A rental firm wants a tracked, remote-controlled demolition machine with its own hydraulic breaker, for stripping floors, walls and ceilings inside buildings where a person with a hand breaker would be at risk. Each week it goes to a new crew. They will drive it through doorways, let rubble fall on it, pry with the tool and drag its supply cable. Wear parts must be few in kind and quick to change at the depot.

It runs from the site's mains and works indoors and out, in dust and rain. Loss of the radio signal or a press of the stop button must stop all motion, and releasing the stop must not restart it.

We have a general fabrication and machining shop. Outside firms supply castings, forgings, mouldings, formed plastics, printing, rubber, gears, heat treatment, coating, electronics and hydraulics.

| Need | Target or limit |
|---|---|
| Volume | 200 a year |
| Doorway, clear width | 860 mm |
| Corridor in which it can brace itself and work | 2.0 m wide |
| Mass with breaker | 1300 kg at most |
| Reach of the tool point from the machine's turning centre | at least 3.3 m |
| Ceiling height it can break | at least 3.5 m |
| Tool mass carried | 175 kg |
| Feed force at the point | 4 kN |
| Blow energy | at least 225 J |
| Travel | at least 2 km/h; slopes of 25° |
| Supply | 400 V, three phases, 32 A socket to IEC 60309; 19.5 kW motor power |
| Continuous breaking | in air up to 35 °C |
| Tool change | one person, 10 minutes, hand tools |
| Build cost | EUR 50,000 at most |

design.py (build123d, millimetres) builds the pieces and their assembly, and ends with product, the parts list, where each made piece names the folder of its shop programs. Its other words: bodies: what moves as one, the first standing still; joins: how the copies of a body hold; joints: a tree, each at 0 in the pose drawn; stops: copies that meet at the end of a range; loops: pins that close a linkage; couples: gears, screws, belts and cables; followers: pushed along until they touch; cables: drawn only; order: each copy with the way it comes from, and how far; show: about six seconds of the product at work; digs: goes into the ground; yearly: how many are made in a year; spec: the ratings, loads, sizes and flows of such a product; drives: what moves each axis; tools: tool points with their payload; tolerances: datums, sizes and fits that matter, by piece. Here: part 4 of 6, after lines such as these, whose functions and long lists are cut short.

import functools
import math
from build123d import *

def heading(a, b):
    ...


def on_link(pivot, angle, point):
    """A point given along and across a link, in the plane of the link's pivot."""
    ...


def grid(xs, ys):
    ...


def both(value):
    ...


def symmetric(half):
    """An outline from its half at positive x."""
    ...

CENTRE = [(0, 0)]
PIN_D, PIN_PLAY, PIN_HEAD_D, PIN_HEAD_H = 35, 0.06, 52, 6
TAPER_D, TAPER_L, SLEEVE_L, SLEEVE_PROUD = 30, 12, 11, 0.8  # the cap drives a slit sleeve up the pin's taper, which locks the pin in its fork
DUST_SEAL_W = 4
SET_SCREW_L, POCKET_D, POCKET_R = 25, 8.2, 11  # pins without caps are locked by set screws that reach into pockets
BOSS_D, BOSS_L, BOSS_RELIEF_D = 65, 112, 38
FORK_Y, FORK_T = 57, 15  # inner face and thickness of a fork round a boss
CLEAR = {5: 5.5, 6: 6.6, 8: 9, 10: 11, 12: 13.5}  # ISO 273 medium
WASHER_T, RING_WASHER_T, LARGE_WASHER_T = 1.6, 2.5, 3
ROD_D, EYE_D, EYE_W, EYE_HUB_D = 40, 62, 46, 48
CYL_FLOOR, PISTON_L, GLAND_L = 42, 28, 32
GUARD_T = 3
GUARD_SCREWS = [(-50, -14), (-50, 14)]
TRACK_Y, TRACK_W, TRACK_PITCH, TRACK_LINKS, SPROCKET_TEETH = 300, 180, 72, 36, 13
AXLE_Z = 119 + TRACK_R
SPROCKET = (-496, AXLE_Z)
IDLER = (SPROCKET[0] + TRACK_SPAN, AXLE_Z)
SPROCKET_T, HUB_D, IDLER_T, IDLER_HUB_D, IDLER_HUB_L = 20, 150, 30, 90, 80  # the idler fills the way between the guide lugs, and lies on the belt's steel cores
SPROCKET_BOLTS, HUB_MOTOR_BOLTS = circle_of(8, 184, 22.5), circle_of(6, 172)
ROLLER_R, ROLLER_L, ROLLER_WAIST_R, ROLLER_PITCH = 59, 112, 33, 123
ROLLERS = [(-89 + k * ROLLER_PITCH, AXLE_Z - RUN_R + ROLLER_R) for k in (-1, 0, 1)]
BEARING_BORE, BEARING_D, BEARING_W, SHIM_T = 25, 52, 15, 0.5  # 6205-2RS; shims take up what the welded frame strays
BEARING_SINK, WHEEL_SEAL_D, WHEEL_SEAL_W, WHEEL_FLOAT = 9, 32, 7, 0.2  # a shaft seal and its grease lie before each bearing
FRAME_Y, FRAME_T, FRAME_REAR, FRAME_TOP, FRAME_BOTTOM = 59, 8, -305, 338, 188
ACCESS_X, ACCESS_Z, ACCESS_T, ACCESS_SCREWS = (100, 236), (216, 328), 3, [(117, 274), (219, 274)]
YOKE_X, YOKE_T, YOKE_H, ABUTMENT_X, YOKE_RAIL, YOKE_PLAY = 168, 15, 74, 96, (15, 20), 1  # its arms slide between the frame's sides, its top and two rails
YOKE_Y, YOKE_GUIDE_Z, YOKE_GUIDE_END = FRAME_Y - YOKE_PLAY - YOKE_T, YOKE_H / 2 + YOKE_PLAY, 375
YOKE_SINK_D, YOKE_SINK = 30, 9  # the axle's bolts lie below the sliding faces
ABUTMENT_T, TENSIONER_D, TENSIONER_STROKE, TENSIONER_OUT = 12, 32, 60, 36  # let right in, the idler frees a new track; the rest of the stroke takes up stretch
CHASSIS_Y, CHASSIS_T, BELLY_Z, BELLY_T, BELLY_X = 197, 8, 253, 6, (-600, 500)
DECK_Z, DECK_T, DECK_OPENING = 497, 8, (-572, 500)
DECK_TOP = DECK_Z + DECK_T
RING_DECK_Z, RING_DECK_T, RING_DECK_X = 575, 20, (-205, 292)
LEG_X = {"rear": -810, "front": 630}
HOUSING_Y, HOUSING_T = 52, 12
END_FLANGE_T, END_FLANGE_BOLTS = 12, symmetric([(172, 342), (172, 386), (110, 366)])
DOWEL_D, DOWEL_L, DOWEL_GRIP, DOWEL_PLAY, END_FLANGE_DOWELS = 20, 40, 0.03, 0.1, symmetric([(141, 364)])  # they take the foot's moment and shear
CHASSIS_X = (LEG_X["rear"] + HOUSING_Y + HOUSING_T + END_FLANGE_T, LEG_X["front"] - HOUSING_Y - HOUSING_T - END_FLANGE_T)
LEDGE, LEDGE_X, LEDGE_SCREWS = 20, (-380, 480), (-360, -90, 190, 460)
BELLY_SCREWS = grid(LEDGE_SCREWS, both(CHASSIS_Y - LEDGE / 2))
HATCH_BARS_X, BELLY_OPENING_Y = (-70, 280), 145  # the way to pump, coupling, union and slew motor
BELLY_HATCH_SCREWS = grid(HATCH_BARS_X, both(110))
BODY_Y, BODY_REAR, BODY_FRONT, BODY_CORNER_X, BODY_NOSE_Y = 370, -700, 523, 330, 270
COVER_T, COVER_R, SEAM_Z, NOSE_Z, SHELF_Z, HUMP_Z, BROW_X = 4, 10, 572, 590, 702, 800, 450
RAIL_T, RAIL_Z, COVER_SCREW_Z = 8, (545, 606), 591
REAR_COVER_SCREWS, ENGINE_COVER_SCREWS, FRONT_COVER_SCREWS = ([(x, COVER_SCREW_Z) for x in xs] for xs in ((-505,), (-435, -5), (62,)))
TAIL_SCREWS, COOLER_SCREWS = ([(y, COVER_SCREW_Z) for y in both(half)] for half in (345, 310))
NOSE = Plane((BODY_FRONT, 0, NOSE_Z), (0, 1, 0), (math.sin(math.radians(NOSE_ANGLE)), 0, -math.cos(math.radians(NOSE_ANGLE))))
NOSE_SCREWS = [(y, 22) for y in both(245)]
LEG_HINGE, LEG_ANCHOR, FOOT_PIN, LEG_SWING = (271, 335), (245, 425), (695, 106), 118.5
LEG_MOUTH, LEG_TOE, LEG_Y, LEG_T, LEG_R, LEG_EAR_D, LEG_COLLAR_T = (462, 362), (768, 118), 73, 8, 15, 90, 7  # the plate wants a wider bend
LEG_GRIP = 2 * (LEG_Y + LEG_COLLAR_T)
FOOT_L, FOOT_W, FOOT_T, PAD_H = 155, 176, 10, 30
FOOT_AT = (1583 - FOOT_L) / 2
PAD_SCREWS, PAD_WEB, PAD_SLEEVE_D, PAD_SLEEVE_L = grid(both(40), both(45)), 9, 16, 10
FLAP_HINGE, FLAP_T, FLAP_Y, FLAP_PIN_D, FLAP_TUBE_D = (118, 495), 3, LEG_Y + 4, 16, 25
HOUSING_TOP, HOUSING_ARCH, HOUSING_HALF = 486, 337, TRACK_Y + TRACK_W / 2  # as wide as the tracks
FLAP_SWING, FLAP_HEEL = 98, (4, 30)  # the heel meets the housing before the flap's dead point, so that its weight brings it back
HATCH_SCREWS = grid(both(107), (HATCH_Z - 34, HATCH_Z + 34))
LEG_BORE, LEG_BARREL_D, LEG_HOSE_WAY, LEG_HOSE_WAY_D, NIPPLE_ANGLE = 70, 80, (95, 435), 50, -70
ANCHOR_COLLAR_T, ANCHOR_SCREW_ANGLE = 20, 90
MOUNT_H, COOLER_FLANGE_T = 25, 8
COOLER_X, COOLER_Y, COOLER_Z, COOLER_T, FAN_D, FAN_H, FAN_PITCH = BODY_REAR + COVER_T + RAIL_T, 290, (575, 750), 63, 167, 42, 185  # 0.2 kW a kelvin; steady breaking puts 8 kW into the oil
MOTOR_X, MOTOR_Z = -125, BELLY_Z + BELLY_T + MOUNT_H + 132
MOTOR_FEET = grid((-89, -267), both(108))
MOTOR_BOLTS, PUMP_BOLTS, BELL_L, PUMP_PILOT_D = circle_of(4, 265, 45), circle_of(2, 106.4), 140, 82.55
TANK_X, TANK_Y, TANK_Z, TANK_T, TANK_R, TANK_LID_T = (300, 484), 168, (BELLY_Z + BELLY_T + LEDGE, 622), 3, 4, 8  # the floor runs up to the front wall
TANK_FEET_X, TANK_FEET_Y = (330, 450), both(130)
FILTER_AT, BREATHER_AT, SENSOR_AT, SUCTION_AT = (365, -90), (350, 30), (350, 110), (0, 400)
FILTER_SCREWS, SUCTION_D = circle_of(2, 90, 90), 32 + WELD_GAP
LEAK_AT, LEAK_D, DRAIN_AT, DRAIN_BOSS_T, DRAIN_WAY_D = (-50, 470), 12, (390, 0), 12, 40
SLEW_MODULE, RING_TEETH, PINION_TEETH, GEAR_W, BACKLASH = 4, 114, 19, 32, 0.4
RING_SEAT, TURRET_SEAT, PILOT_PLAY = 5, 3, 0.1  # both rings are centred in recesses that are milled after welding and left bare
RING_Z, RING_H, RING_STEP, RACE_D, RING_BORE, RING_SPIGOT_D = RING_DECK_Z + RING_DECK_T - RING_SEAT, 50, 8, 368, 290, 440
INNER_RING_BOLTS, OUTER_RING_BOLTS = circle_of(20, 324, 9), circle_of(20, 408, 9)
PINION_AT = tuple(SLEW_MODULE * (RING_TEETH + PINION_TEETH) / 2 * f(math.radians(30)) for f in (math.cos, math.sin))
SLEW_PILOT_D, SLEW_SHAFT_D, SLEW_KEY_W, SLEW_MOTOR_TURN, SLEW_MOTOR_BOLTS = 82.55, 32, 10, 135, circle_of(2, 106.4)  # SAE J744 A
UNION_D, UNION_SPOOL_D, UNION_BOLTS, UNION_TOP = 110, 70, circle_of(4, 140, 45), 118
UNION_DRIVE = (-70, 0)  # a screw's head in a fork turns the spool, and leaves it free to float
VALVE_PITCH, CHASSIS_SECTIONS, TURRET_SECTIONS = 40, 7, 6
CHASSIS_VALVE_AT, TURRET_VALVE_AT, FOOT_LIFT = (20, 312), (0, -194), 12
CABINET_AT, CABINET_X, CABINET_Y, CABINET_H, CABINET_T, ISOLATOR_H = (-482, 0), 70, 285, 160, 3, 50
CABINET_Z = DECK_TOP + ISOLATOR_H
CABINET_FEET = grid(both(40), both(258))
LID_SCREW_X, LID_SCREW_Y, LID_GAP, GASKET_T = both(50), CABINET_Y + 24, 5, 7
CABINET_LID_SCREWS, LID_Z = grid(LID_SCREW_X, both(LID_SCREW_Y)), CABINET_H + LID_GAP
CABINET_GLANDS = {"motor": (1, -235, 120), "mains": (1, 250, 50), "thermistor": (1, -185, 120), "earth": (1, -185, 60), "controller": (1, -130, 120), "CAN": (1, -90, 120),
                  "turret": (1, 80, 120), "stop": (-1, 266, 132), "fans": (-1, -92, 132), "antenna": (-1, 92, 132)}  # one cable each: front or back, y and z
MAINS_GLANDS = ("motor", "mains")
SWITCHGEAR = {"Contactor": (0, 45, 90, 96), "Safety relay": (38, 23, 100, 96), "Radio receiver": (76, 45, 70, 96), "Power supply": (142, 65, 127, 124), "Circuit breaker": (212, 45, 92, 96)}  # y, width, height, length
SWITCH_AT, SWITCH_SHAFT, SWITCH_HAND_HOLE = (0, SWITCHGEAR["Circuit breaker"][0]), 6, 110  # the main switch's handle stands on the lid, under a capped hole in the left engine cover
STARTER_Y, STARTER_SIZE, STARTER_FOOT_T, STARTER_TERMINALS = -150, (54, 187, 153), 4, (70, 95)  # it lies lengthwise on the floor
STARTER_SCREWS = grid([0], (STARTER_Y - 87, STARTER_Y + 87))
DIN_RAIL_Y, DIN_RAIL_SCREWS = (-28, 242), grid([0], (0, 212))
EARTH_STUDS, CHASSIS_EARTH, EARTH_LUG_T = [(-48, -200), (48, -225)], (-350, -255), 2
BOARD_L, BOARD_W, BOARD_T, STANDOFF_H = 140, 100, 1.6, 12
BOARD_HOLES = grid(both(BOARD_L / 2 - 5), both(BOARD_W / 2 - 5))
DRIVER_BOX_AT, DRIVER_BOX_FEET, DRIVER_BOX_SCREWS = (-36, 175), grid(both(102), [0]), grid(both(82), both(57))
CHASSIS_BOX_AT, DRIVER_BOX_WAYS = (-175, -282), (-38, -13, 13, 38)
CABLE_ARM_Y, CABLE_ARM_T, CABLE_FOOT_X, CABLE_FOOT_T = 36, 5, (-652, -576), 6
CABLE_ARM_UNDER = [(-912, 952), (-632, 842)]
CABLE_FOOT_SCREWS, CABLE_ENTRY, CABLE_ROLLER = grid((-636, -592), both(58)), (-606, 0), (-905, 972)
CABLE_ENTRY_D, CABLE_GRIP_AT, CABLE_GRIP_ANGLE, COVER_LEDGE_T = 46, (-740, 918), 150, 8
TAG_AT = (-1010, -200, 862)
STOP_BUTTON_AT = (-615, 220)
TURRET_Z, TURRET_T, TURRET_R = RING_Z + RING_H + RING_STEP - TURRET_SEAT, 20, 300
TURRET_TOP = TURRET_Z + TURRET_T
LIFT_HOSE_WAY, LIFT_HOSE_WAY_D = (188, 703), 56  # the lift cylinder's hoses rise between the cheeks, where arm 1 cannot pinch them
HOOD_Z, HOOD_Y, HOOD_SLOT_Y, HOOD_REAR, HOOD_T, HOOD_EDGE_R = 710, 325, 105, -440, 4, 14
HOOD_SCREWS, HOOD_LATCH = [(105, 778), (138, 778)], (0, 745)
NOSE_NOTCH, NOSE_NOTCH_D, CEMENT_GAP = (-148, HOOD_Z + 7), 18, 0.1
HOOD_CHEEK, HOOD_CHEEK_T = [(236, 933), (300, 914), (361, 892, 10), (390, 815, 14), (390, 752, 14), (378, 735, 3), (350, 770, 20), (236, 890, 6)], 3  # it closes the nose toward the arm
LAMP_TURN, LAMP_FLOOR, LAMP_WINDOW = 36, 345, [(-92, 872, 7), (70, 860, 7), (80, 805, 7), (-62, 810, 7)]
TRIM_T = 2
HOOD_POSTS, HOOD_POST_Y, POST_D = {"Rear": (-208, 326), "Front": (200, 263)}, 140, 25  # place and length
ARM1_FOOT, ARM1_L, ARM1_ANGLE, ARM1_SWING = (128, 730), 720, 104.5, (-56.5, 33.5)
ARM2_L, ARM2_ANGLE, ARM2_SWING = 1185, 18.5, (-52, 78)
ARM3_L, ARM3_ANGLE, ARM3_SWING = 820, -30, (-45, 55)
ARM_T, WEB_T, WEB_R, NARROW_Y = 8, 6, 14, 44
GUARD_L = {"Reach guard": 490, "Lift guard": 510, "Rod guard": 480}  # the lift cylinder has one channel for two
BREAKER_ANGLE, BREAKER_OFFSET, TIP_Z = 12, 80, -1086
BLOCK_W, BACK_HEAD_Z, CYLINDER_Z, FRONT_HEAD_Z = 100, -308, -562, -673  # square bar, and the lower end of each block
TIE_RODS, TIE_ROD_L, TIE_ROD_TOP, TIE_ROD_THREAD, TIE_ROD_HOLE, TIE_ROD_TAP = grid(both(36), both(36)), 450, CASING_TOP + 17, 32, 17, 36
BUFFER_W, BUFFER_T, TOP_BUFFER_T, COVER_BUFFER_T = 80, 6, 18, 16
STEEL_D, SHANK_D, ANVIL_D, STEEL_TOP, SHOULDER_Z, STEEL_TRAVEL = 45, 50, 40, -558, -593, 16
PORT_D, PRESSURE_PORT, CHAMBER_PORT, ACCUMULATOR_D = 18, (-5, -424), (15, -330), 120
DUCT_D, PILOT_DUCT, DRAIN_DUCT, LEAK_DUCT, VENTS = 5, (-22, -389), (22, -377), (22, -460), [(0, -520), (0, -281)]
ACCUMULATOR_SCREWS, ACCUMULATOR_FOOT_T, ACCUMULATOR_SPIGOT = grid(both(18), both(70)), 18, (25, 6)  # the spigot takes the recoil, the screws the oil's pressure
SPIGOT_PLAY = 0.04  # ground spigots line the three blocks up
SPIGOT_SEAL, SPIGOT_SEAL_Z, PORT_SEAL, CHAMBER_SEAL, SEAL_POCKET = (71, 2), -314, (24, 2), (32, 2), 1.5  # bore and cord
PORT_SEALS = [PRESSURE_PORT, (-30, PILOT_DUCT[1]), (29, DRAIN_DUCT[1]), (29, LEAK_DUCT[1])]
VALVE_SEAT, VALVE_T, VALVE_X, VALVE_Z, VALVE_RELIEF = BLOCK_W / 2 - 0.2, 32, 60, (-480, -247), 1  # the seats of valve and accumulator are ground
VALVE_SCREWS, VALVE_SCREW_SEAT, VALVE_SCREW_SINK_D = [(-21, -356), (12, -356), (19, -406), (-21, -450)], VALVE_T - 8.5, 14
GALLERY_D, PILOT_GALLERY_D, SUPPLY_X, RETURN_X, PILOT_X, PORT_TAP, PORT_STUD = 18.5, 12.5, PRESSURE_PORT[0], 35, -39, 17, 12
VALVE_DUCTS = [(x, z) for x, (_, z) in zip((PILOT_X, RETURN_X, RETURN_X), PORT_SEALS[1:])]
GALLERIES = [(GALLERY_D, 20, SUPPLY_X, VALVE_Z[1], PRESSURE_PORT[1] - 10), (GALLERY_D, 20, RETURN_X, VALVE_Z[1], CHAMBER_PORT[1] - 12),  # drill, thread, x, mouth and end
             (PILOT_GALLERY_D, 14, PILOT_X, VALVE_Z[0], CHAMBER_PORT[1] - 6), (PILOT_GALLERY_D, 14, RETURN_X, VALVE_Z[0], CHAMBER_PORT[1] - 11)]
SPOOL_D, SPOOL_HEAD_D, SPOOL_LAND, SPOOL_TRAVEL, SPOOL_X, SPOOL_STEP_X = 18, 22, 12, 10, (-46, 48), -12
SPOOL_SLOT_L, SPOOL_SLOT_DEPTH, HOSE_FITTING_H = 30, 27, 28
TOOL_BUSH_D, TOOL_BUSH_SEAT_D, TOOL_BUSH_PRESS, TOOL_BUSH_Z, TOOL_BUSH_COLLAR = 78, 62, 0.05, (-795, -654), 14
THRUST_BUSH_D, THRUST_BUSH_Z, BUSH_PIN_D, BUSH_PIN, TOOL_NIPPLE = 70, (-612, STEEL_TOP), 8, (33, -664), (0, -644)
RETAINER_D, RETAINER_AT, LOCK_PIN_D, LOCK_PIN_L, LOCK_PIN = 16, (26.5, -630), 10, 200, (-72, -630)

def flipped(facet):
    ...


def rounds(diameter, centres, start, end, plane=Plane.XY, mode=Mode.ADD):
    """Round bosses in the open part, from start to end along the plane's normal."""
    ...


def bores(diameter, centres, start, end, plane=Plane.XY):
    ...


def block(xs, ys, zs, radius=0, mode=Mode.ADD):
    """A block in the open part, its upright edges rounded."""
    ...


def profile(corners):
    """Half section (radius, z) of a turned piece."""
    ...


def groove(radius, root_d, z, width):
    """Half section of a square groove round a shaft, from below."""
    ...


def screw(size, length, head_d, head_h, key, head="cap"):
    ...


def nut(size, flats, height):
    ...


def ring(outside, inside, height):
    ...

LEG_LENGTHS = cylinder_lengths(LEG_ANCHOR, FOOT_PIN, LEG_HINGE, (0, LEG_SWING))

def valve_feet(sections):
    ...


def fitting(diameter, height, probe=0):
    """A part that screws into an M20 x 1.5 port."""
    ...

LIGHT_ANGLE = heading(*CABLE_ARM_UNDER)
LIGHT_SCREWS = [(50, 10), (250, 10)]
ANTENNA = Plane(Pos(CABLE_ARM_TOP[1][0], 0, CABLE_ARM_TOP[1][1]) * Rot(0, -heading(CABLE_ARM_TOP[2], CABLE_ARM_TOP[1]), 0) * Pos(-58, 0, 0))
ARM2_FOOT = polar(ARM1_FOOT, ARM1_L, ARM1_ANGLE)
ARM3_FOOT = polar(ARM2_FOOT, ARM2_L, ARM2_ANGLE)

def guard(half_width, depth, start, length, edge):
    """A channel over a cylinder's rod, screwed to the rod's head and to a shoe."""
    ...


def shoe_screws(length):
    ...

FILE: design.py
def make_tool_bush():
    (low, high), r, seat, bore = TOOL_BUSH_Z, TOOL_BUSH_D / 2, (TOOL_BUSH_SEAT_D + TOOL_BUSH_PRESS) / 2, SHANK_D / 2
    with BuildPart() as part:
        revolve(profile([(bore, low + 1), (bore + 1, low), (r - 8, low), (r, low + TOOL_BUSH_COLLAR - 2), (r, low + TOOL_BUSH_COLLAR), (seat, low + TOOL_BUSH_COLLAR),
                         *groove(seat, 2 * BUSH_PIN[0] - BUSH_PIN_D - 0.4, BUSH_PIN[1], BUSH_PIN_D + 0.4), (seat, high - 2), (seat - 1, high), (bore + 1, high), (bore, high - 1)]), Axis.Z)
    return part.part


def make_thrust_bush():
    """It guides the shank, takes the feed on its shoulder, and centres the cylinder on the front head."""
    (low, high), r, bore, neck, stop = THRUST_BUSH_Z, (THRUST_BUSH_D - SPIGOT_PLAY) / 2, SHANK_D / 2, ANVIL_D / 2 + 0.5, SHOULDER_Z + STEEL_TRAVEL
    with BuildPart() as part:
        revolve(profile([(bore, low + 2), (bore + 1, low), (r - 1, low), (r, low + 1), (r, high - 1), (r - 0.6, high), (neck + 0.5, high), (neck, high - 0.5), (neck, stop), (bore, stop)]), Axis.Z)
    return part.part


def make_moil_point():
    r, shank, anvil, flat = STEEL_D / 2, SHANK_D / 2 - 0.1, ANVIL_D / 2, STEEL_TRAVEL + 3
    with BuildPart() as part:
        revolve(profile([(0, TIP_Z), (2, TIP_Z), (r, TIP_Z + 88, 120), (r, TOOL_BUSH_Z[0] - 12), (shank, TOOL_BUSH_Z[0]), (shank, SHOULDER_Z), (anvil, SHOULDER_Z),
                         (anvil, STEEL_TOP - 1), (anvil - 1, STEEL_TOP), (0, STEEL_TOP)]), Axis.Z)
        with BuildSketch(Plane.YZ):
            with Locations((RETAINER_AT[0], RETAINER_AT[1] - flat / 2)):
                SlotCenterToCenter(flat, RETAINER_D, rotation=90)
        extrude(amount=STEEL_D, both=True, mode=Mode.SUBTRACT)
    return part.part


def make_tool_retainer():
    r, start, end = RETAINER_D / 2 - 0.08, LOCK_PIN[0] + LOCK_PIN_D / 2 + 0.5, BLOCK_W / 2 + BUFFER_T - 0.5
    with BuildPart() as part:
        revolve(profile([(0, start), (r - 1, start), (r, start + 1), (r, end - 2), (r - 1, end), (0, end)]), Axis.Z)
    return part.part


def spring_pin(diameter, length):
    """As fitted; it is 0.6 wider when free."""
    r, bore = diameter / 2, 0.3 * diameter
    with BuildPart() as part:
        revolve(profile([(bore, 0), (r - 0.5, 0), (r, 2), (r, length - 2), (r - 0.5, length), (bore, length)]), Axis.Z, 350)
    return part.part


def make_lock_pin():
    return spring_pin(LOCK_PIN_D, LOCK_PIN_L)


def make_bush_pin():
    return spring_pin(BUSH_PIN_D, BLOCK_W)


def make_tie_rod():  # tightened to 70 kN
    end = TIE_ROD_L / 2
    half = [(6, end - TIE_ROD_THREAD - 8, 10), (8, end - TIE_ROD_THREAD), (8, end), (0, end)]
    with BuildPart() as part:
        revolve(Pos(0, 0, -end) * profile(half + flipped(half)[::-1]), Axis.Z)
    return part.part


def make_tie_rod_nut():
    return nut(16, 24, 14.8)


def make_breaker_valve():
    """The valve's housing, with its seat at z = 0. The supply gallery passes the spool's stem on its way to the pressure groove;
    the spool's land opens the slot to the supply or to the return."""
    (low, high), middle, spool = VALVE_Z, VALVE_T / 2, CHAMBER_PORT[1]
    with BuildPart() as part:
        block(both(VALVE_X), VALVE_Z, (0, VALVE_T))
        block(both(VALVE_X), (BACK_HEAD_Z, high), (0, VALVE_RELIEF), mode=Mode.SUBTRACT)
        bores(24, [(spool, middle)], -VALVE_X, PORT_TAP - VALVE_X, Plane.YZ)
        for diameter, end in ((SPOOL_HEAD_D, SPOOL_STEP_X), (SPOOL_D, SPOOL_X[1])):
            bores(diameter - 0.5, [(spool, middle)], -VALVE_X, end, Plane.YZ)
            bores(diameter, [(spool, middle)], -VALVE_X, end - 1, Plane.YZ)
        for diameter, thread, x, mouth, end in GALLERIES:
            bores(diameter, [(x, middle)], -mouth, -end, Plane.XZ)
            add(Solid.make_cone(diameter / 2, 0, 0.3 * diameter, Plane((x, end, middle), z_dir=(0, end - mouth, 0))), mode=Mode.SUBTRACT)
            bores(thread, [(x, middle)], -mouth, -mouth - math.copysign(PORT_TAP, end - mouth), Plane.XZ)
        with BuildSketch(), Locations(CHAMBER_PORT):
            SlotOverall(SPOOL_SLOT_L, SPOOL_LAND, rotation=90)
        extrude(amount=SPOOL_SLOT_DEPTH, mode=Mode.SUBTRACT)
        bores(PORT_D, [PRESSURE_PORT], 0, middle)
        bores(DUCT_D, VALVE_DUCTS, 0, middle)
        for (bore, cord), centres in ((PORT_SEAL, PORT_SEALS), (CHAMBER_SEAL, [CHAMBER_PORT])):
            bores(bore + 2 * cord, centres, 0, SEAL_POCKET)
        bores(CLEAR[8], VALVE_SCREWS, 0, VALVE_T)
        bores(VALVE_SCREW_SINK_D, VALVE_SCREWS, VALVE_SCREW_SEAT, VALVE_T)
    return part.part


def make_control_spool():
    start, end, land = SPOOL_X[0], SPOOL_X[1] - SPOOL_TRAVEL, CHAMBER_PORT[0] - (SPOOL_LAND + SPOOL_TRAVEL) / 2
    head, r, stem = SPOOL_HEAD_D / 2 - 0.01, SPOOL_D / 2 - 0.01, 4
    with BuildPart() as part:
        revolve(profile([(0, start), (stem + 0.5, start), (stem + 1, start + 0.5), (stem + 1, start + 6), (head, start + 6), (head, start + 22), (stem, start + 22), (stem, land), (r, land),
                         (r, land + SPOOL_LAND), (stem, land + SPOOL_LAND), (stem, end - 0.5), (stem - 0.5, end), (0, end)]), Axis.Z)
    return part.part


def make_spool_plug():
    with BuildPart() as part:
        add(screw(24, PORT_STUD, 29, 4, 12))
        rounds(16, CENTRE, -VALVE_X - SPOOL_X[0], 0)
    return part.part


def make_gallery_plug():
    return screw(14, PORT_STUD, 19, 3, 6)


def make_hose_fitting():
    with BuildPart() as part:
        add(fitting(23, HOSE_FITTING_H))
        rounds(20, CENTRE, -PORT_STUD, 0)
        bores(13, CENTRE, -PORT_STUD, HOSE_FITTING_H)
    return part.part


def make_accumulator():
    r, (spigot, reach), (bore, cord) = ACCUMULATOR_D / 2, ACCUMULATOR_SPIGOT, CHAMBER_SEAL
    with BuildPart() as part:
        revolve(profile([(0, -reach), (spigot / 2 - 0.6, -reach), (spigot / 2 - 0.03, 1 - reach), (spigot / 2 - 0.03, 3), (28, 3), (r, 8, 10), (r, 44, 12), (24, 48), (0, 48)]), Axis.Z)
        block(*(both(v + 12) for v in ACCUMULATOR_SCREWS[-1]), (0, ACCUMULATOR_FOOT_T), 12)
        with BuildSketch(Plane.XY.offset(48)):
            RegularPolygon(18, 6, major_radius=False)
        extrude(amount=10)
        add(ring(bore + 2 * cord, bore - 1.6, SEAL_POCKET), mode=Mode.SUBTRACT)
        bores(PORT_D, CENTRE, -reach, 10)
        bores(CLEAR[8], ACCUMULATOR_SCREWS, 0, ACCUMULATOR_FOOT_T)
    return part.part


PLACES, BODIES, JOINS, JOINTS, LOOPS, DRIVES, COUPLES, FOLLOWERS, STOPS, CABLES = {}, {"chassis": []}, [], [], [], [], [], [], [], []
UP, DOWN, AHEAD, BEHIND, LEFT, RIGHT = (0, 0, 1), (0, 0, -1), (1, 0, 0), (-1, 0, 0), (0, 1, 0), (0, -1, 0)
HERE, OVER = Location(), Rot(180, 0, 0)
M12, M12_LONG, M10, M10_CAP = "Hex bolt M12, thread lock", "Flange bolt M12, thread lock", "Hex bolt M10, thread lock", "Cap screw M10, thread lock"
M8, M8_SHORT, M8_LONG, M8_CAP, M8_FOOT = "Button screw M8, nylon patch", "Short button screw M8, thread lock", "Long button screw M8, thread lock", "Cap screw M8, thread lock", "Foot screw M8, thread lock"
M10_SHORT, M5, M5_SHORT, M3 = "Short bolt M10, thread lock", "Cap screw M5, thread lock", "Short screw M5, thread lock", "Board screw M3, thread lock"
SIDES = {"right": -1, "left": 1}


def link(pivot, angle):
    """Frame of a link: x along it, y along its pivot."""
    return Pos(pivot[0], 0, pivot[1]) * Rot(0, -angle, 0)


def across(point, y, facing):
    """At a point of the side view, with z along +y or -y."""
    return Pos(point[0], y, point[1]) * Rot(-90 * facing, 0, 0)


def upright(y):
    """A plate drawn in the side view, with its left face at y."""
    return across((0, 0), y, -1)


def crosswise(x):
    """A plate drawn in the front view, with its rear face at x."""
    return Plane.YZ.offset(x).location


def pair(inner, thickness):
    return [upright(-inner), upright(inner + thickness)]


def spot(frame, point=(0, 0, 0)):
    return [round(v, 4) for v in (frame * Pos(*point)).position]


def aim(frame, way):
    return [round(v, 6) + 0.0 for v in ((frame * Pos(*way)).position - frame.position).normalized()]


class Bench:
    """A sub-assembly: it notes where each copy lies, on which body, how it is joined, and from where it comes."""

    def __init__(self, name, body, frame=HERE, steps=None):
        self.name, self.body, self.frame, self.steps = name, body, frame, [] if steps is None else steps

    def on(self, body, frame=HERE):
        return Bench(self.name, body, frame, self.steps)

    def put(self, piece, place=HERE, way=None, travel=400, how=None, **joins):
        place = self.frame * place
        PLACES.setdefault(piece, []).append(place)
        copy = f"{piece}-{len(PLACES[piece])}"
        BODIES.setdefault(self.body, []).append(copy)
        JOINS.extend([copy, other, kind] for kind, others in joins.items() for other in ([others] if isinstance(others, str) else others))
        if how == "with last":
            self.steps[-1]["put"].append(copy)
        else:
            self.steps.append({"put": [copy], **(how or {"from": aim(self.frame, way) if way else aim(place, UP), "travel": travel})})
        return copy

    def screws(self, piece, face, centres, travel=60):
        return [self.put(piece, face * Pos(*c), travel=travel, how="with last" if k else None) for k, c in enumerate(centres)]

    def mount(self, other, way=UP, travel=600, **how):
        self.steps += [{"group": other.name, "steps": other.steps}, {"put": ["@" + other.name], **(how or {"from": aim(self.frame, way), "travel": travel})}]

    def bushes(self, boss_copy, point, length=BOSS_L):
        for side in (-1, 1):
            self.put("Pivot bush", across(point, side * (length / 2 - DUST_SEAL_W), -side), (0, side, 0), 60, press=boss_copy)
            self.put("Dust seal", across(point, side * length / 2, -side), (0, side, 0), 60, press=boss_copy)

    def gland(self, face, mains):
        self.put("Mains gland" if mains else "Cable gland", face, travel=40)
        self.put("Mains gland nut" if mains else "Gland lock nut", face * Pos(0, 0, -CABINET_T) * OVER, travel=15)

    def cap(self, place):
        self.put("Pin cap", place, travel=30)
        self.put(M12, place * Pos(0, 0, PIN_HEAD_H), travel=35)

    def lock(self, face):
        self.put("Expander sleeve", face * Pos(0, 0, SLEEVE_PROUD), travel=30)
        self.cap(face * Pos(0, 0, SLEEVE_PROUD))

    def set_screws(self, point, angle, y):
        self.screws("Set screw M8, thread lock", link(point, angle) * crosswise(POCKET_R + SET_SCREW_L), grid(both(y), [0]), 30)

    def pin(self, piece, point, grip):
        self.put(piece, across(point, grip / 2, 1), travel=grip + 10)
        self.put("Grease nipple", across(point, grip / 2 + PIN_HEAD_H, 1), travel=20)
        self.lock(across(point, -grip / 2, -1))

    def leg_pin(self, point, outward):
        self.put("Leg pin", across(point, 0, outward), travel=LEG_GRIP + 10)
        for side in (-1, 1):
            self.lock(across(point, side * LEG_GRIP / 2, side))

    def hinge(self, name, on, moves, point, axis=RIGHT, **more):
        point = point if len(point) == 3 else (point[0], 0, point[1])
        JOINTS.append({"name": name, "type": "hinge", "on": on, "moves": moves, "at": spot(self.frame, point), "axis": aim(self.frame, axis), **more})

    def loop(self, a, b, point):
        LOOPS.append({"between": [a, b], "at": spot(self.frame, (point[0], 0, point[1])), "axis": aim(self.frame, RIGHT)})

    def cylinder(self, name, kind, base, eye, lengths, bodies, roll=HERE, guard=None):
        """A cylinder between two pins, built aside with its guard."""
        length, frame = math.dist(base, eye), self.frame * link(base, heading(base, eye)) * roll
        unit = Bench(name + " cylinder", name + " barrel", frame)
        moving = unit.on(name + " rod", frame * Pos(length, 0, 0))
        unit.parts = [unit.put(kind + " barrel"), moving.put(kind + " rod", how="with last")]
        if guard:
            piece, pad, shoe = guard
            free = GUARD_L[piece] - length + CYL_FLOOR + PISTON_L + GLAND_L + lengths[1] - lengths[0] + 5
            moving.put(shoe, crosswise(-GUARD_L[piece]), how={"path": [[round(run * v, 3) for v in aim(frame, way)] for run, way in ((free, AHEAD), (100, UP))]})
            moving.put(piece, Pos(0, 0, pad + GUARD_T))
            moving.screws(M8, Pos(0, 0, pad + GUARD_T), GUARD_SCREWS)
            moving.screws(M5, Pos(0, 0, pad + GUARD_T), shoe_screws(GUARD_L[piece]))
        self.hinge(name + " barrel", bodies[0], name + " barrel", base)
        JOINTS.append({"name": name + " stroke", "type": "slide", "on": name + " barrel", "moves": name + " rod", "at": spot(frame), "axis": aim(frame, AHEAD),
                       "range": [round(v - length, 2) for v in lengths]})
        self.loop(name + " rod", bodies[1], eye)
        return unit


def drive(joint, by, rated, peak, speed, brake=True):
    DRIVES.append({"joint": joint, "by": by, "rated": rated, "peak": peak, "speed": speed, "brake": brake})


def copies(piece, shape):
    return [place * shape for place in PLACES[piece]]


def made(folder, material, finish, **more):
    return {"folder": folder, "material": material, "finish": finish, **more}


def bought(name, finish=None, grams=None, *threads, **more):
    given = {"finish": finish, "grams": grams, "threads": [t for group in threads for t in group]}
    return {"bought": name, **{key: value for key, value in given.items() if value}, **more}


def tapped(size, centres, mouth, end, plane=Plane.XY, male=False, pitch=None):
    pitch = pitch or {3: 0.5, 5: 0.8, 8: 1.25, 10: 1.5, 12: 1.75, 16: 2}[size]
    return [{"male": male, "d": size, "pitch": pitch, "from": spot(plane.location, (*c, mouth)), "to": spot(plane.location, (*c, end))} for c in centres]


machine = Bench("machine", "chassis")

def build_chassis():
    """The welded chassis with its track frames, fenders and skirt; all seams are MAG fillet welds."""
    frame = Bench("chassis frame", "chassis")
    walls = [frame.put("Chassis side", pair(CHASSIS_Y, CHASSIS_T)[0])]
    ends = [frame.put("Chassis end", place, LEFT, weld=walls[0]) for place in (link((BELLY_X[1] + 8, BELLY_Z + 6), 55), link((-724, 311), -56), link((BELLY_X[0] - 80, BELLY_Z), 0))]
    walls.append(frame.put("Chassis side", pair(CHASSIS_Y, CHASSIS_T)[1], LEFT, weld=ends))
    for wall, (hand, side) in zip(walls, SIDES.items()):
        frame.put("Belly ledge", Pos(0, side * (CHASSIS_Y - LEDGE / 2), BELLY_Z + BELLY_T), DOWN, weld=wall)
        beams = [frame.put("Track beam", across((x, AXLE_Z + 6), side * (CHASSIS_Y + CHASSIS_T), side), weld=wall) for x in (-100, 230)]
        box, out = Bench(hand + " track frame", "chassis", Pos(0, side * TRACK_Y, 0)), (0, side, 0)
        outer = box.put("Track frame outer", pair(FRAME_Y, FRAME_T)[side > 0])
        box.put("Chevron backing", pair(FRAME_Y - 1.5, 1.5)[side > 0], (0, -side, 0), weld=outer)
        rail = lambda s: Pos(0, s * (FRAME_Y - YOKE_RAIL[0] / 2), AXLE_Z - YOKE_GUIDE_Z - YOKE_RAIL[1] / 2)
        top = box.put("Track frame top", Pos(0, 0, AXLE_Z + YOKE_GUIDE_Z), weld=outer)
        abutment = box.put("Tensioner abutment", Pos(0, 0, AXLE_Z) * crosswise(ABUTMENT_X), DOWN, weld=[outer, top])
        box.put("Yoke rail", rail(side), (0, -side, 0), weld=[outer, abutment])
        half = Bench(hand + " inner track plate", "chassis", box.frame)
        inner = half.put("Track frame inner", pair(FRAME_Y, FRAME_T)[side < 0], weld=[top, abutment, *beams])
        half.put("Yoke rail", rail(-side), out, weld=[inner, abutment])
        box.mount(half, (0, -side, 0))
        box.put("Track skid", across((ROLLERS[1][0], 0), SPROCKET_T / 2, -1), UP, weld=top)
        box.on("chassis").put("Track frame end", Pos(FRAME_REAR - 5, 0, 0) * Rot(0, 0, 90 * side) * upright(0), BEHIND, weld=[outer, inner, wall])
        frame.mount(box, out)
    deck = frame.put("Fender deck", Pos(0, 0, DECK_Z), weld=walls)
    frame.put("Ring deck", Pos(0, 0, RING_DECK_Z), weld=walls)
    skirt = frame.put("Skirt", weld=deck)
    frame.put("Tail plate", weld=[skirt, deck])
    frame.put("Nose rail", weld=skirt)
    for place in pair(BODY_Y - COVER_T - RAIL_T, RAIL_T):
        frame.put("Cover rail", place, UP, weld=skirt)
    flanges = [(frame.put("End flange", crosswise(x), way, weld=walls), x + END_FLANGE_T * (way == AHEAD), way) for x, way in ((CHASSIS_X[0] - END_FLANGE_T, BEHIND), (CHASSIS_X[1], AHEAD))]
    for flange, x, way in flanges:
        for point in END_FLANGE_DOWELS:
            frame.put("Flange dowel", crosswise(x) * Pos(*point), way, 60, press=flange)
    machine.mount(frame)


def build_wheel(name, frame, piece, axle_piece, length):
    unit = Bench(name, name, frame)
    hub = unit.tyre = unit.put(piece)
    if piece == "Idler hub":
        unit.tyre = unit.put("Idler disc", Pos(0, 0, -IDLER_T / 2), weld=hub)
        unit.put("Idler disc", weld=[hub, unit.tyre])
    fixed = unit.on("chassis", frame)
    fixed.put(axle_piece)
    for end in (HERE, OVER):
        seat = end * Pos(0, 0, length / 2 - BEARING_W - BEARING_SINK)
        unit.put("Bearing outer ring", seat, press=hub)
        fixed.put("Bearing inner ring", seat, how="with last")
        unit.put("Wheel seal", seat * Pos(0, 0, BEARING_W + 1), press=hub)
        fixed.put("Seal sleeve", seat * Pos(0, 0, BEARING_W))
    machine.hinge(name, "chassis", name, spot(frame), LEFT)
    return unit


def build_track(hand, side):
    out, face, name = (0, side, 0), across(SPROCKET, side * (CHASSIS_Y + CHASSIS_T), side), hand + " track"
    drum = machine.on(hand + " sprocket", face)
    motor = [machine.put("Hub motor case", face), drum.put("Hub motor drum", how="with last")]
    machine.screws(M12, across(SPROCKET, side * CHASSIS_Y, -side), HUB_MOTOR_BOLTS)
    seat = TRACK_Y - CHASSIS_Y - CHASSIS_T - SPROCKET_T / 2
    sprocket = drum.put("Sprocket", Pos(0, 0, seat))
    drum.screws(M10_CAP, Pos(0, 0, seat + SPROCKET_T), SPROCKET_BOLTS)
    machine.hinge(name, "chassis", drum.body, spot(face, (0, 0, seat)), LEFT)
    drive(name, motor, 600, 800, 267)
    for point, where, piece in zip(ROLLERS, ("rear", "middle", "front"), ("Narrow roller", "Wide roller", "Narrow roller")):
        machine.mount(build_wheel(f"{hand} {where} roller", across(point, side * TRACK_Y, 1), piece, "Roller axle", ROLLER_L), DOWN, 140)
        for s in (-1, 1):
            machine.put("Axle shim", across(point, side * TRACK_Y + s * FRAME_Y, -s), DOWN, 80)
            cheek = across(point, side * TRACK_Y + s * (FRAME_Y + FRAME_T), s)
            if where == "middle" and s == side:
                machine.put("Large washer M12", cheek, travel=20)
                machine.put(M12_LONG, cheek * Pos(0, 0, LARGE_WASHER_T), travel=40)
            else:
                machine.put(M12, cheek, travel=40)
    centre = Pos(0, side * TRACK_Y, AXLE_Z)
    machine.put("Track tensioner", centre * crosswise(ABUTMENT_X + ABUTMENT_T), travel=380)
    yoke = Bench(hand + " idler yoke", "chassis", centre)  # it slides in its rails and is set by the grease cylinder against the track; fixed as set
    back = yoke.put("Yoke back", crosswise(YOKE_X))
    for s in (-1, 1):
        yoke.put("Yoke arm", across((IDLER[0], 0), s * YOKE_Y, s), AHEAD, weld=back)
    idler = build_wheel(hand + " idler", across(IDLER, side * TRACK_Y, 1), "Idler hub", "Idler axle", IDLER_HUB_L)
    yoke.mount(idler, AHEAD)
    for s in (-1, 1):
        yoke.put("Axle shim", across((IDLER[0], 0), s * YOKE_Y, -s), UP, 160)
        yoke.put(M12, across((IDLER[0], 0), s * (YOKE_Y + YOKE_T - YOKE_SINK), s))
    machine.mount(yoke, AHEAD)
    machine.put("Access cover", pair(TRACK_Y + FRAME_Y + FRAME_T, ACCESS_T)[side > 0], out)
    side_screws(machine, TRACK_Y + FRAME_Y + FRAME_T + ACCESS_T, side, ACCESS_SCREWS, washers=True, piece=M8_SHORT)  # they end short of the yoke's slide
    belt = machine.put("Rubber track", across(SPROCKET, side * TRACK_Y, -1), how={"in_place": "wound"})  # endless, and levered over the retracted idler
    COUPLES.append({"follows": idler.name, "drive": name, "between": [sprocket, idler.tyre], "belt": belt})


def build_leg(unit, end, hand, side, boss_copy):
    name, frame = f"{end} {hand} leg", Pos(LEG_X[end], 0, 0) * Rot(0, 0, 90 * side)
    outward = -side if end == "front" else side
    here, leg = unit.on("chassis", frame), Bench(name, name, frame)
    here.bushes(boss_copy, LEG_HINGE, 2 * (HOUSING_Y + HOUSING_T) + 1)
    here.put("Grease nipple", link(LEG_HINGE, NIPPLE_ANGLE) * crosswise(BOSS_D / 2), travel=60)
    halves = [leg.put("Right leg half")]
    halves.append(leg.put("Left leg half", way=LEFT, weld=halves[0]))
    floor = leg.put("Leg floor", upright(LEG_Y - LEG_T), DOWN, weld=halves)
    leg.put("Foot plate", Pos(FOOT_AT, 0, PAD_H), DOWN, weld=[*halves, floor])
    for point in (LEG_HINGE, FOOT_PIN):
        for half, s in zip(halves, (-1, 1)):
            leg.put("Pin collar", across(point, s * LEG_Y, s), weld=half)
    sole = Pos(FOOT_AT, 0, PAD_H) * OVER
    leg.put("Foot pad", sole)
    leg.screws("Pad sleeve", sole, PAD_SCREWS)
    leg.screws(M10, sole * Pos(0, 0, PAD_SLEEVE_L), PAD_SCREWS)
    here.hinge(name, "chassis", name, LEG_HINGE, range=[0, LEG_SWING])
    ram = here.cylinder(name, "Leg cylinder", FOOT_PIN, LEG_ANCHOR, LEG_LENGTHS, (name, "chassis"), OVER)
    ram.put("Grease nipple", crosswise(-EYE_D / 2) * OVER, travel=30)
    ram.on(name + " rod", ram.frame).put("Grease nipple", crosswise(LEG_LENGTHS[1] + EYE_D / 2), travel=30)
    along = (LEG_ANCHOR[0] - FOOT_PIN[0], 0, LEG_ANCHOR[1] - FOOT_PIN[1])
    leg.mount(ram, along, 700)
    leg.leg_pin(FOOT_PIN, outward)
    here.mount(leg, (1, 0, 0))
    unit.on(name, frame).leg_pin(LEG_HINGE, outward)
    here.put("Anchor pin", link(LEG_ANCHOR, ANCHOR_SCREW_ANGLE) * across((0, 0), 0, outward), travel=150)
    here.set_screws(LEG_ANCHOR, ANCHOR_SCREW_ANGLE, HOUSING_Y - ANCHOR_COLLAR_T / 2)
    drive(name, ram.parts, 4000, 4400, 30)  # on its feet; the lever grows, then shrinks, as the leg rises
    flap = unit.on(name + " flap", frame)
    flap.put("Flap pin", across(FLAP_HINGE, 0, outward), travel=160)
    lid = flap.put("Leg flap")
    for s in (-1, 1):
        flap.put(M8, across(FLAP_HINGE, s * FLAP_Y, s), travel=20)
    here.hinge(flap.body, "chassis", flap.body, FLAP_HINGE, range=[0, FLAP_SWING])  # it lies on the leg by its weight
    STOPS.append({"joint": flap.body, "at": FLAP_SWING, "between": [lid, unit.outer]})
    FOLLOWERS.append({"joint": flap.body, "between": [lid, halves[0]], "toward": -1})


def build_outrigger(end):
    """The welded housing with both its legs, bolted to an end of the chassis."""
    way, facing = (AHEAD, 1) if end == "front" else (BEHIND, -1)
    box = Bench(end + " outrigger", "chassis", Pos(LEG_X[end], 0, 0) * Rot(0, 0, 90 * facing))
    inner = box.put("Housing inner plate", pair(HOUSING_Y, HOUSING_T)[1])
    webs = [box.put("Housing floor", upright(HOUSING_Y), weld=inner), box.put("Housing roof", Pos(0, 0, HOUSING_TOP - 10), weld=inner)]
    outer = box.outer = box.put("Housing outer plate", pair(HOUSING_Y, HOUSING_T)[0], weld=webs)
    for point in symmetric([LEG_ANCHOR]):
        for plate, s in ((inner, 1), (outer, -1)):
            box.put("Anchor collar", link(point, ANCHOR_SCREW_ANGLE) * across((0, 0), s * HOUSING_Y, -s), UP, weld=plate)
    bosses = []
    for side in SIDES.values():
        half = box.on("chassis", Pos(LEG_X[end], 0, 0) * Rot(0, 0, 90 * side))
        bosses.append(half.put("Leg boss", link(LEG_HINGE, NIPPLE_ANGLE - 90) * across((0, 0), 0, 1), weld=[inner, outer]))
        half.put("Flap tube", across(FLAP_HINGE, -LEG_Y, 1), weld=[inner, outer])
    for (hand, side), boss_copy in zip(SIDES.items(), bosses):
        build_leg(box, end, hand, side, boss_copy)
    box.put(end.capitalize() + " hatch", upright(-HOUSING_Y - HOUSING_T))
    box.screws(M8, upright(-HOUSING_Y - HOUSING_T - COVER_T), HATCH_SCREWS)
    machine.mount(box, way)
    for point in END_FLANGE_BOLTS:
        machine.put(M12, box.frame * across(point, HOUSING_Y + HOUSING_T + END_FLANGE_T, 1), how={"path": [[-40 * facing, 0, 0], [0, 0, 40], [-170 * facing, 0, 0], [0, 0, 400]]})


MOTOR, CABINET = Pos(MOTOR_X, 0, MOTOR_Z), Pos(*CABINET_AT, CABINET_Z)


def build_power_unit():
    tank = Bench("tank", "chassis")
    shell = tank.put("Tank shell")
    tank.put("Suction stub", crosswise(TANK_X[0] - 25) * Pos(*SUCTION_AT), BEHIND, weld=shell)
    tank.put("Leak oil stub", crosswise(TANK_X[0] - 25) * Pos(*LEAK_AT), BEHIND, weld=shell)
    tank.put("Drain boss", Pos(*DRAIN_AT, TANK_Z[0]) * OVER, weld=shell)
    wrap = tank.put("Tank wrap", Pos(0, 0, TANK_Z[0]), AHEAD, weld=shell)
    tank.put("Tank lid", Pos(0, 0, TANK_Z[1]), weld=[shell, wrap])
    for x in TANK_FEET_X:
        tank.put("Tank foot", Pos(x, 0, TANK_Z[0] - LEDGE), DOWN, weld=shell)
    tank.put("Drain plug", Pos(*DRAIN_AT, TANK_Z[0] - DRAIN_BOSS_T) * OVER)
    lid = TANK_Z[1] + TANK_LID_T
    for piece, point in (("Return filter", FILTER_AT), ("Filler breather", BREATHER_AT), ("Oil sensor", SENSOR_AT)):
        tank.put(piece, Pos(*point, lid))
    tank.screws(M8_LONG, Pos(*FILTER_AT, lid + 10), FILTER_SCREWS)
    unit = Bench("power unit", "chassis", MOTOR)
    turning, flat = unit.on("motor shaft", MOTOR), unit.on("chassis")
    motor = [unit.put("Motor stator"), turning.put("Motor rotor", how="with last")]
    coupling = turning.put("Shaft coupling", way=AHEAD, press=motor[1])  # both hubs are a light fit with key and set screw, and their jaws slide together
    unit.put("Bell housing", way=AHEAD)
    for point in MOTOR_BOLTS:
        unit.put(M12_LONG, crosswise(-14) * Pos(*point) * OVER, how={"path": [[-32, 0, 0], [0, round(2 * point[0]), 0]]})
    unit.put("Pump case", Pos(BELL_L, 0, 0), AHEAD)
    turning.put("Pump shaft", Pos(BELL_L, 0, 0), how="with last", press=coupling)
    unit.screws(M10_CAP, crosswise(BELL_L + 16), PUMP_BOLTS)
    for point in MOTOR_FEET:
        unit.put("Motor mount", Pos(*point, -132 - MOUNT_H), DOWN)
    unit.screws(M10, Pos(0, 0, -122), MOTOR_FEET, 22)
    base = Bench("belly plate", "chassis")
    plate = base.put("Belly plate", Pos(0, 0, BELLY_Z))
    for x in HATCH_BARS_X:
        base.put("Hatch bar", Pos(x, 0, BELLY_Z + BELLY_T), weld=plate)
    unit.mount(base, DOWN)
    unit.mount(tank)
    flat.screws(M10_SHORT, Pos(MOTOR_X, 0, BELLY_Z) * OVER, MOTOR_FEET)
    flat.screws(M10, Pos(0, 0, BELLY_Z) * OVER, grid(TANK_FEET_X, TANK_FEET_Y))
    machine.mount(unit, DOWN)
    machine.screws(M10, Pos(0, 0, BELLY_Z) * OVER, BELLY_SCREWS)
    machine.put("Belly hatch", Pos(0, 0, BELLY_Z - COVER_T), DOWN)  # once the pump's hoses are on
    machine.screws(M10, Pos(0, 0, BELLY_Z - COVER_T) * OVER, BELLY_HATCH_SCREWS)
    machine.hinge("pump drive", "chassis", "motor shaft", spot(MOTOR), AHEAD)
    drive("pump drive", motor, 63, 160, 17580, brake=False)
    machine.put("Oil cooler", crosswise(COOLER_X), UP)
    machine.screws(M8, crosswise(COOLER_X + COOLER_FLANGE_T), COOLER_SCREWS)
    machine.put("Chassis valve block", Pos(*CHASSIS_VALVE_AT, DECK_TOP))
    machine.screws(M8_LONG, Pos(*CHASSIS_VALVE_AT, DECK_TOP + 8), valve_feet(CHASSIS_SECTIONS))


def build_slew():
    seat, mesh = Pos(*PINION_AT, RING_DECK_Z) * Rot(0, 0, SLEW_MOTOR_TURN), heading(PINION_AT, (0, 0))
    shaft = machine.on("slew pinion", Pos(*PINION_AT, RING_Z + RING_STEP) * Rot(0, 0, mesh))
    motor = [machine.put("Slew motor case", seat, how={"path": [[0, 0, -70], [0, -60, 0], [0, 0, -400]]}), shaft.put("Slew motor shaft", how="with last")]
    machine.screws("Cap screw M12, thread lock", seat * Pos(0, 0, RING_DECK_T), SLEW_MOTOR_BOLTS)
    pinion = shaft.put("Slew pinion")
    shaft.cap(Pos(0, 0, GEAR_W))
    turret = machine.on("turret")
    machine.put("Rotary union housing", Pos(0, 0, RING_Z))
    turret.put("Rotary union spool", Pos(0, 0, RING_Z), how="with last")
    machine.screws(M10, Pos(0, 0, RING_Z + 8), UNION_BOLTS)
    machine.put("Slew ring inner", Pos(0, 0, RING_Z))
    ring_gear = turret.put("Slew ring gear", Pos(0, 0, RING_Z + RING_STEP), how="with last")
    machine.screws("Ring screw M12, thread lock", Pos(0, 0, RING_Z + RING_H - 14), INNER_RING_BOLTS, 80)
    machine.hinge("slew", "chassis", "turret", (0, 0, RING_Z + RING_H / 2), UP)
    machine.hinge("slew pinion", "chassis", "slew pinion", spot(shaft.frame), UP)
    COUPLES.append({"follows": "slew pinion", "drive": "slew", "ratio": -RING_TEETH / PINION_TEETH, "between": [pinion, ring_gear]})
    drive("slew", motor, 2500, 2700, 36)


def gland_face(name):
    wall, y, z = CABINET_GLANDS[name]
    return Pos(wall * CABINET_X, y, z) * Rot(0, 90 * wall, 0)


def build_cabinet():
    box = Bench("cabinet", "chassis", CABINET)
    tray = box.put("Cabinet tray")
    box.put("Cabinet front", crosswise(CABINET_X - CABINET_T), weld=tray)
    box.put("Cabinet back", crosswise(-CABINET_X), BEHIND, weld=tray)
    for y in both(LID_SCREW_Y):
        box.put("Lid block", Pos(0, y, CABINET_H), weld=tray)
    for point in DIN_RAIL_SCREWS + EARTH_STUDS + STARTER_SCREWS:
        box.put("Clinch nut M5", Pos(*point) * OVER, press=tray)
    for name in CABINET_GLANDS:
        box.gland(gland_face(name), name in MAINS_GLANDS)
    box.put("Soft starter", Pos(0, 0, CABINET_T))
    box.screws(M5, Pos(0, 0, CABINET_T + STARTER_FOOT_T), STARTER_SCREWS, 200)
    rail = box.put("DIN rail", Pos(0, 0, CABINET_T))
    box.screws(M5_SHORT, Pos(0, 0, CABINET_T + 1), DIN_RAIL_SCREWS, 200)
    box.screws("Earth lug", Pos(0, 0, CABINET_T), EARTH_STUDS, 200)
    box.screws(M5_SHORT, Pos(0, 0, CABINET_T + EARTH_LUG_T), EARTH_STUDS, 200)
    for piece, (y, *_) in SWITCHGEAR.items():
        box.put(piece, Pos(0, y, CABINET_T), snap=rail)
    machine.put("Earth lug", Pos(*CHASSIS_EARTH, DECK_TOP))
    machine.put(M5_SHORT, Pos(*CHASSIS_EARTH, DECK_TOP + EARTH_LUG_T))
    here = machine.on("chassis", CABINET)
    here.screws("Cabinet isolator", Pos(0, 0, -ISOLATOR_H), CABINET_FEET)
    machine.mount(box)
    here.screws(M8, Pos(0, 0, CABINET_T), CABINET_FEET, 200)
    lid = Bench("cabinet lid", "chassis", CABINET * Pos(0, 0, LID_Z))
    plate = lid.put("Cabinet lid")
    lid.put("Lid gasket", OVER, glue=plate)
    lid.put("Main switch handle", Pos(*SWITCH_AT, CABINET_T))
    lid.put("Gland lock nut", Pos(*SWITCH_AT) * OVER, travel=15)
    machine.mount(lid)
    here.screws(M5, Pos(0, 0, LID_Z + CABINET_T), CABINET_LID_SCREWS)


PLUG = Plane((-1076, -260, 693), (0.866, 0, -0.5), (0.5, 0.15, 0.866)).location
LAMPS = {hand: (Rot(0, 0, side * LAMP_TURN) * crosswise(LAMP_FLOOR)) * Pos(-5 * side, 836) for hand, side in SIDES.items()}
CABLE_GRIP = link(CABLE_GRIP_AT, CABLE_GRIP_ANGLE) * crosswise(0)
DRIVER_BOX, CHASSIS_BOX = Pos(*DRIVER_BOX_AT, TURRET_TOP + FOOT_LIFT), Pos(*CHASSIS_BOX_AT, DECK_TOP + FOOT_LIFT) * Rot(0, 0, 180)


def build_turret():
    frame = Bench("turret frame", "turret")
    deck = frame.put("Turret deck", Pos(0, 0, TURRET_Z))
    rim = frame.put("Turret rim", Pos(0, 0, TURRET_TOP), weld=deck)
    cheeks = [frame.put("Turret cheek", place, UP, weld=deck) for place in pair(FORK_Y, FORK_T)]
    for turn in (0, 180):
        frame.put("Hood bracket", Rot(0, 0, turn), weld=deck)
    frame.put("Hood bridge", weld=deck)
    posts = [(frame.put(end + " hood post", Pos(x, y, TURRET_TOP), weld=deck), Pos(x, y, TURRET_TOP + length)) for end, (x, length) in HOOD_POSTS.items() for y in both(HOOD_POST_Y)]
    for post, top in posts:
        frame.put("Hood buffer", top, press=post)
    frame.put("Cheek grommet", across(LIFT_HOSE_WAY, -FORK_Y - FORK_T / 2, -1), travel=40, snap=cheeks[0])
    frame.put("Turret seal", Pos(0, 0, SHELF_Z - COVER_T) * OVER, press=rim)
    frame.put(M10_CAP, Pos(*UNION_DRIVE, TURRET_Z + TURRET_SEAT) * OVER)
    machine.mount(frame)
    turret = machine.on("turret", Pos(0, 0, TURRET_TOP))
    turret.screws("Washer M12", HERE, OUTER_RING_BOLTS)
    turret.screws("Ring bolt M12, thread lock", Pos(0, 0, RING_WASHER_T), OUTER_RING_BOLTS)
    turret.put("Union seal", press="Rotary union spool-1")


def build_turret_controls():
    turret = machine.on("turret", Pos(*TURRET_VALVE_AT, TURRET_TOP + FOOT_LIFT) * Rot(0, 0, 180))
    turret.put("Turret valve block")
    turret.screws(M8_FOOT, Pos(0, 0, 8), valve_feet(TURRET_SECTIONS))
    build_controller(machine.on("turret", DRIVER_BOX))


def build_controller(box):
    box.put("Controller box")
    box.screws(M8_FOOT, Pos(0, 0, 8), DRIVER_BOX_FEET)
    box.put("Valve controller board", Pos(0, 0, STANDOFF_H))
    box.screws(M3, Pos(0, 0, STANDOFF_H + BOARD_T), BOARD_HOLES)
    box.put("Controller box lid", Pos(0, 0, 47))
    box.screws(M5, Pos(0, 0, 50), DRIVER_BOX_SCREWS)


def cover_screws(bench, face, centres, washers=True, piece=M8):
    if washers:
        bench.screws("Washer M8", face, centres, 30)
    bench.screws(piece, face * Pos(0, 0, WASHER_T * washers), centres, 30)


def side_screws(bench, y, side, points, washers=False, piece=M8):
    cover_screws(bench, across((0, 0), side * y, side), [(x, -side * z) for x, z in points], washers, piece)


def build_covers():
    rear = Bench("rear cover", "chassis")
    arch = rear.put("Rear cover arch")
    rear.put("Rear grille", way=BEHIND, weld=arch)
    for place in (Pos(0, 0, HUMP_Z - COVER_T - COVER_LEDGE_T), Pos(0, 0, HUMP_Z - COVER_T) * OVER):
        rear.put("Cover ledge", place, DOWN, weld=arch)
    rear.put("Stop button", Pos(*STOP_BUTTON_AT, HUMP_Z), snap=arch)  # held by its own ring nut
    boom = Bench("cable arm", "chassis")
    foot = boom.put("Cable arm foot", Pos(0, 0, HUMP_Z))
    sides = [boom.put("Cable arm side", place, UP, weld=foot) for place in pair(CABLE_ARM_Y, CABLE_ARM_T)]
    boom.put("Cable arm back", weld=sides)
    boom.put("Cable grip plate", CABLE_GRIP, DOWN, weld=sides)
    boom.gland(CABLE_GRIP * Pos(0, 0, CABINET_T), True)
    boom.put("Cable grommet", Pos(*CABLE_ENTRY, HUMP_Z + CABLE_FOOT_T / 2), DOWN, snap=foot)
    boom.put("Radio antenna", ANTENNA.location)
    boom.put("Gland lock nut", ANTENNA.location * Pos(0, 0, -CABLE_ARM_T) * OVER, travel=40)
    boom.put("Cable saddle", across(CABLE_ROLLER, 0, 1), BEHIND)
    outer, strip_frame = CABLE_ARM_Y + CABLE_ARM_T, link(CABLE_ARM_UNDER[0], LIGHT_ANGLE)
    for place, side in zip(pair(outer, 7), SIDES.values()):
        side_screws(boom, outer, side, [CABLE_ROLLER])
        boom.put("Status light", strip_frame * place, (0, side, 0))
        for point in LIGHT_SCREWS:
            boom.put(M5, strip_frame * across(point, side * (outer + 7), side))
    rear.mount(boom)
    rear.screws(M8_LONG, Pos(0, 0, HUMP_Z + CABLE_FOOT_T), CABLE_FOOT_SCREWS)
    machine.mount(rear)
    cover_screws(machine, crosswise(BODY_REAR) * Rot(0, 180, 0), TAIL_SCREWS)
    machine.put("Front cover", how={"path": [[0, 0, 4], [600, 0, 0]]})
    cover_screws(machine, NOSE.location, NOSE_SCREWS)
    for hand, side in SIDES.items():
        out, title = (0, side, 0), hand.capitalize()
        machine.put(title + " engine cover", way=out, travel=500)
        side_screws(machine, BODY_Y, side, REAR_COVER_SCREWS + ENGINE_COVER_SCREWS + FRONT_COVER_SCREWS, washers=True)
        hood = Bench(hand + " hood", "turret")
        shell = hood.put(title + " hood")
        lamp = Bench(hand + " headlight", "turret", LAMPS[hand])
        lamp.on("turret").put(title + " lamp bezel", glue=shell)  # polyurethane adhesive
        lamp.put("Headlight")
        lamp.screws("Washer M5", Pos(0, 0, -4) * OVER, grid(both(30), [0]))
        lamp.screws(M5, Pos(0, 0, -5) * OVER, grid(both(30), [0]))
        hood.mount(lamp, (0, -side, 0))
        hood.put("Hood cheek", pair(HOOD_SLOT_Y - HOOD_CHEEK_T - CEMENT_GAP, HOOD_CHEEK_T)[side > 0], (0, -side, 0), glue=shell)  # solvent cement, with a fillet inside
        trim = hood.put("Hood guard frame", pair(HOOD_Y, TRIM_T)[side > 0], out, glue=shell)  # on acrylic foam tape 1 thick, which lets the hood grow with heat; the tape is left out
        hood.put("Hood side panel", pair(HOOD_Y + TRIM_T, TRIM_T)[side > 0], out, glue=trim)
        machine.mount(hood, path=[[0, side * 8, 0], [0, 0, 110], [0, side * 400, 0]])
        turret = machine.on("turret")
        side_screws(turret, HOOD_Y + TRIM_T, side, HOOD_SCREWS)
        side_screws(turret, HOOD_Y, side, [HOOD_LATCH], washers=True)
    machine.put("Hand hole cap", Pos(*on_link(CABINET_AT, 0, SWITCH_AT), HUMP_Z), travel=30, snap="Left engine cover-1")
    machine.on("cable tag").put("Cable tag", Pos(*TAG_AT) * upright(0))
    hanging = machine.on("mains plug", PLUG)
    plug = hanging.put("Mains plug", way=DOWN)
    hanging.put("Mains coupler", way=DOWN, press=plug)  # plugged in, and latched by its lid
    hanging.put("Mains coupler grip", how="with last")
    for name, at in (("mains plug", spot(PLUG, (0, 0, 130))), ("cable tag", TAG_AT)):
        JOINTS.append({"name": name, "type": "ball", "on": "chassis", "moves": name, "at": at, "axis": aim(PLUG, UP), "slack": True})


ARM1, ARM2, ARM3 = link(ARM1_FOOT, ARM1_ANGLE), link(ARM2_FOOT, ARM2_ANGLE), link(ARM3_FOOT, ARM3_ANGLE)


def build_box(name, frame, inner, webs, bosses, collars, side=ARM_T):
    """An arm welded from two sides and two webs, with its bosses and pin collars. Where no bosses close its ends, the webs are welded to each other."""
    arm, title = Bench(name, name, frame), name.capitalize()
    arm.sides = [arm.put(title + " side", pair(inner, side)[0])]
    plates = []
    for which in webs:
        plates.append(arm.put(f"{title} {which} web", upright(inner), LEFT, weld=arm.sides + ([] if bosses else plates)))
    arm.sides.append(arm.put(title + " side", pair(inner, side)[1], LEFT, weld=plates))
    arm.bosses = [(arm.put("Pivot boss", across(point, 0, 1), weld=arm.sides), point) for point in bosses]
    for point in collars:
        for plate, s in zip(arm.sides, (-1, 1)):
            arm.put("Pin collar", across(point, s * (inner + side), s), weld=plate)
    return arm
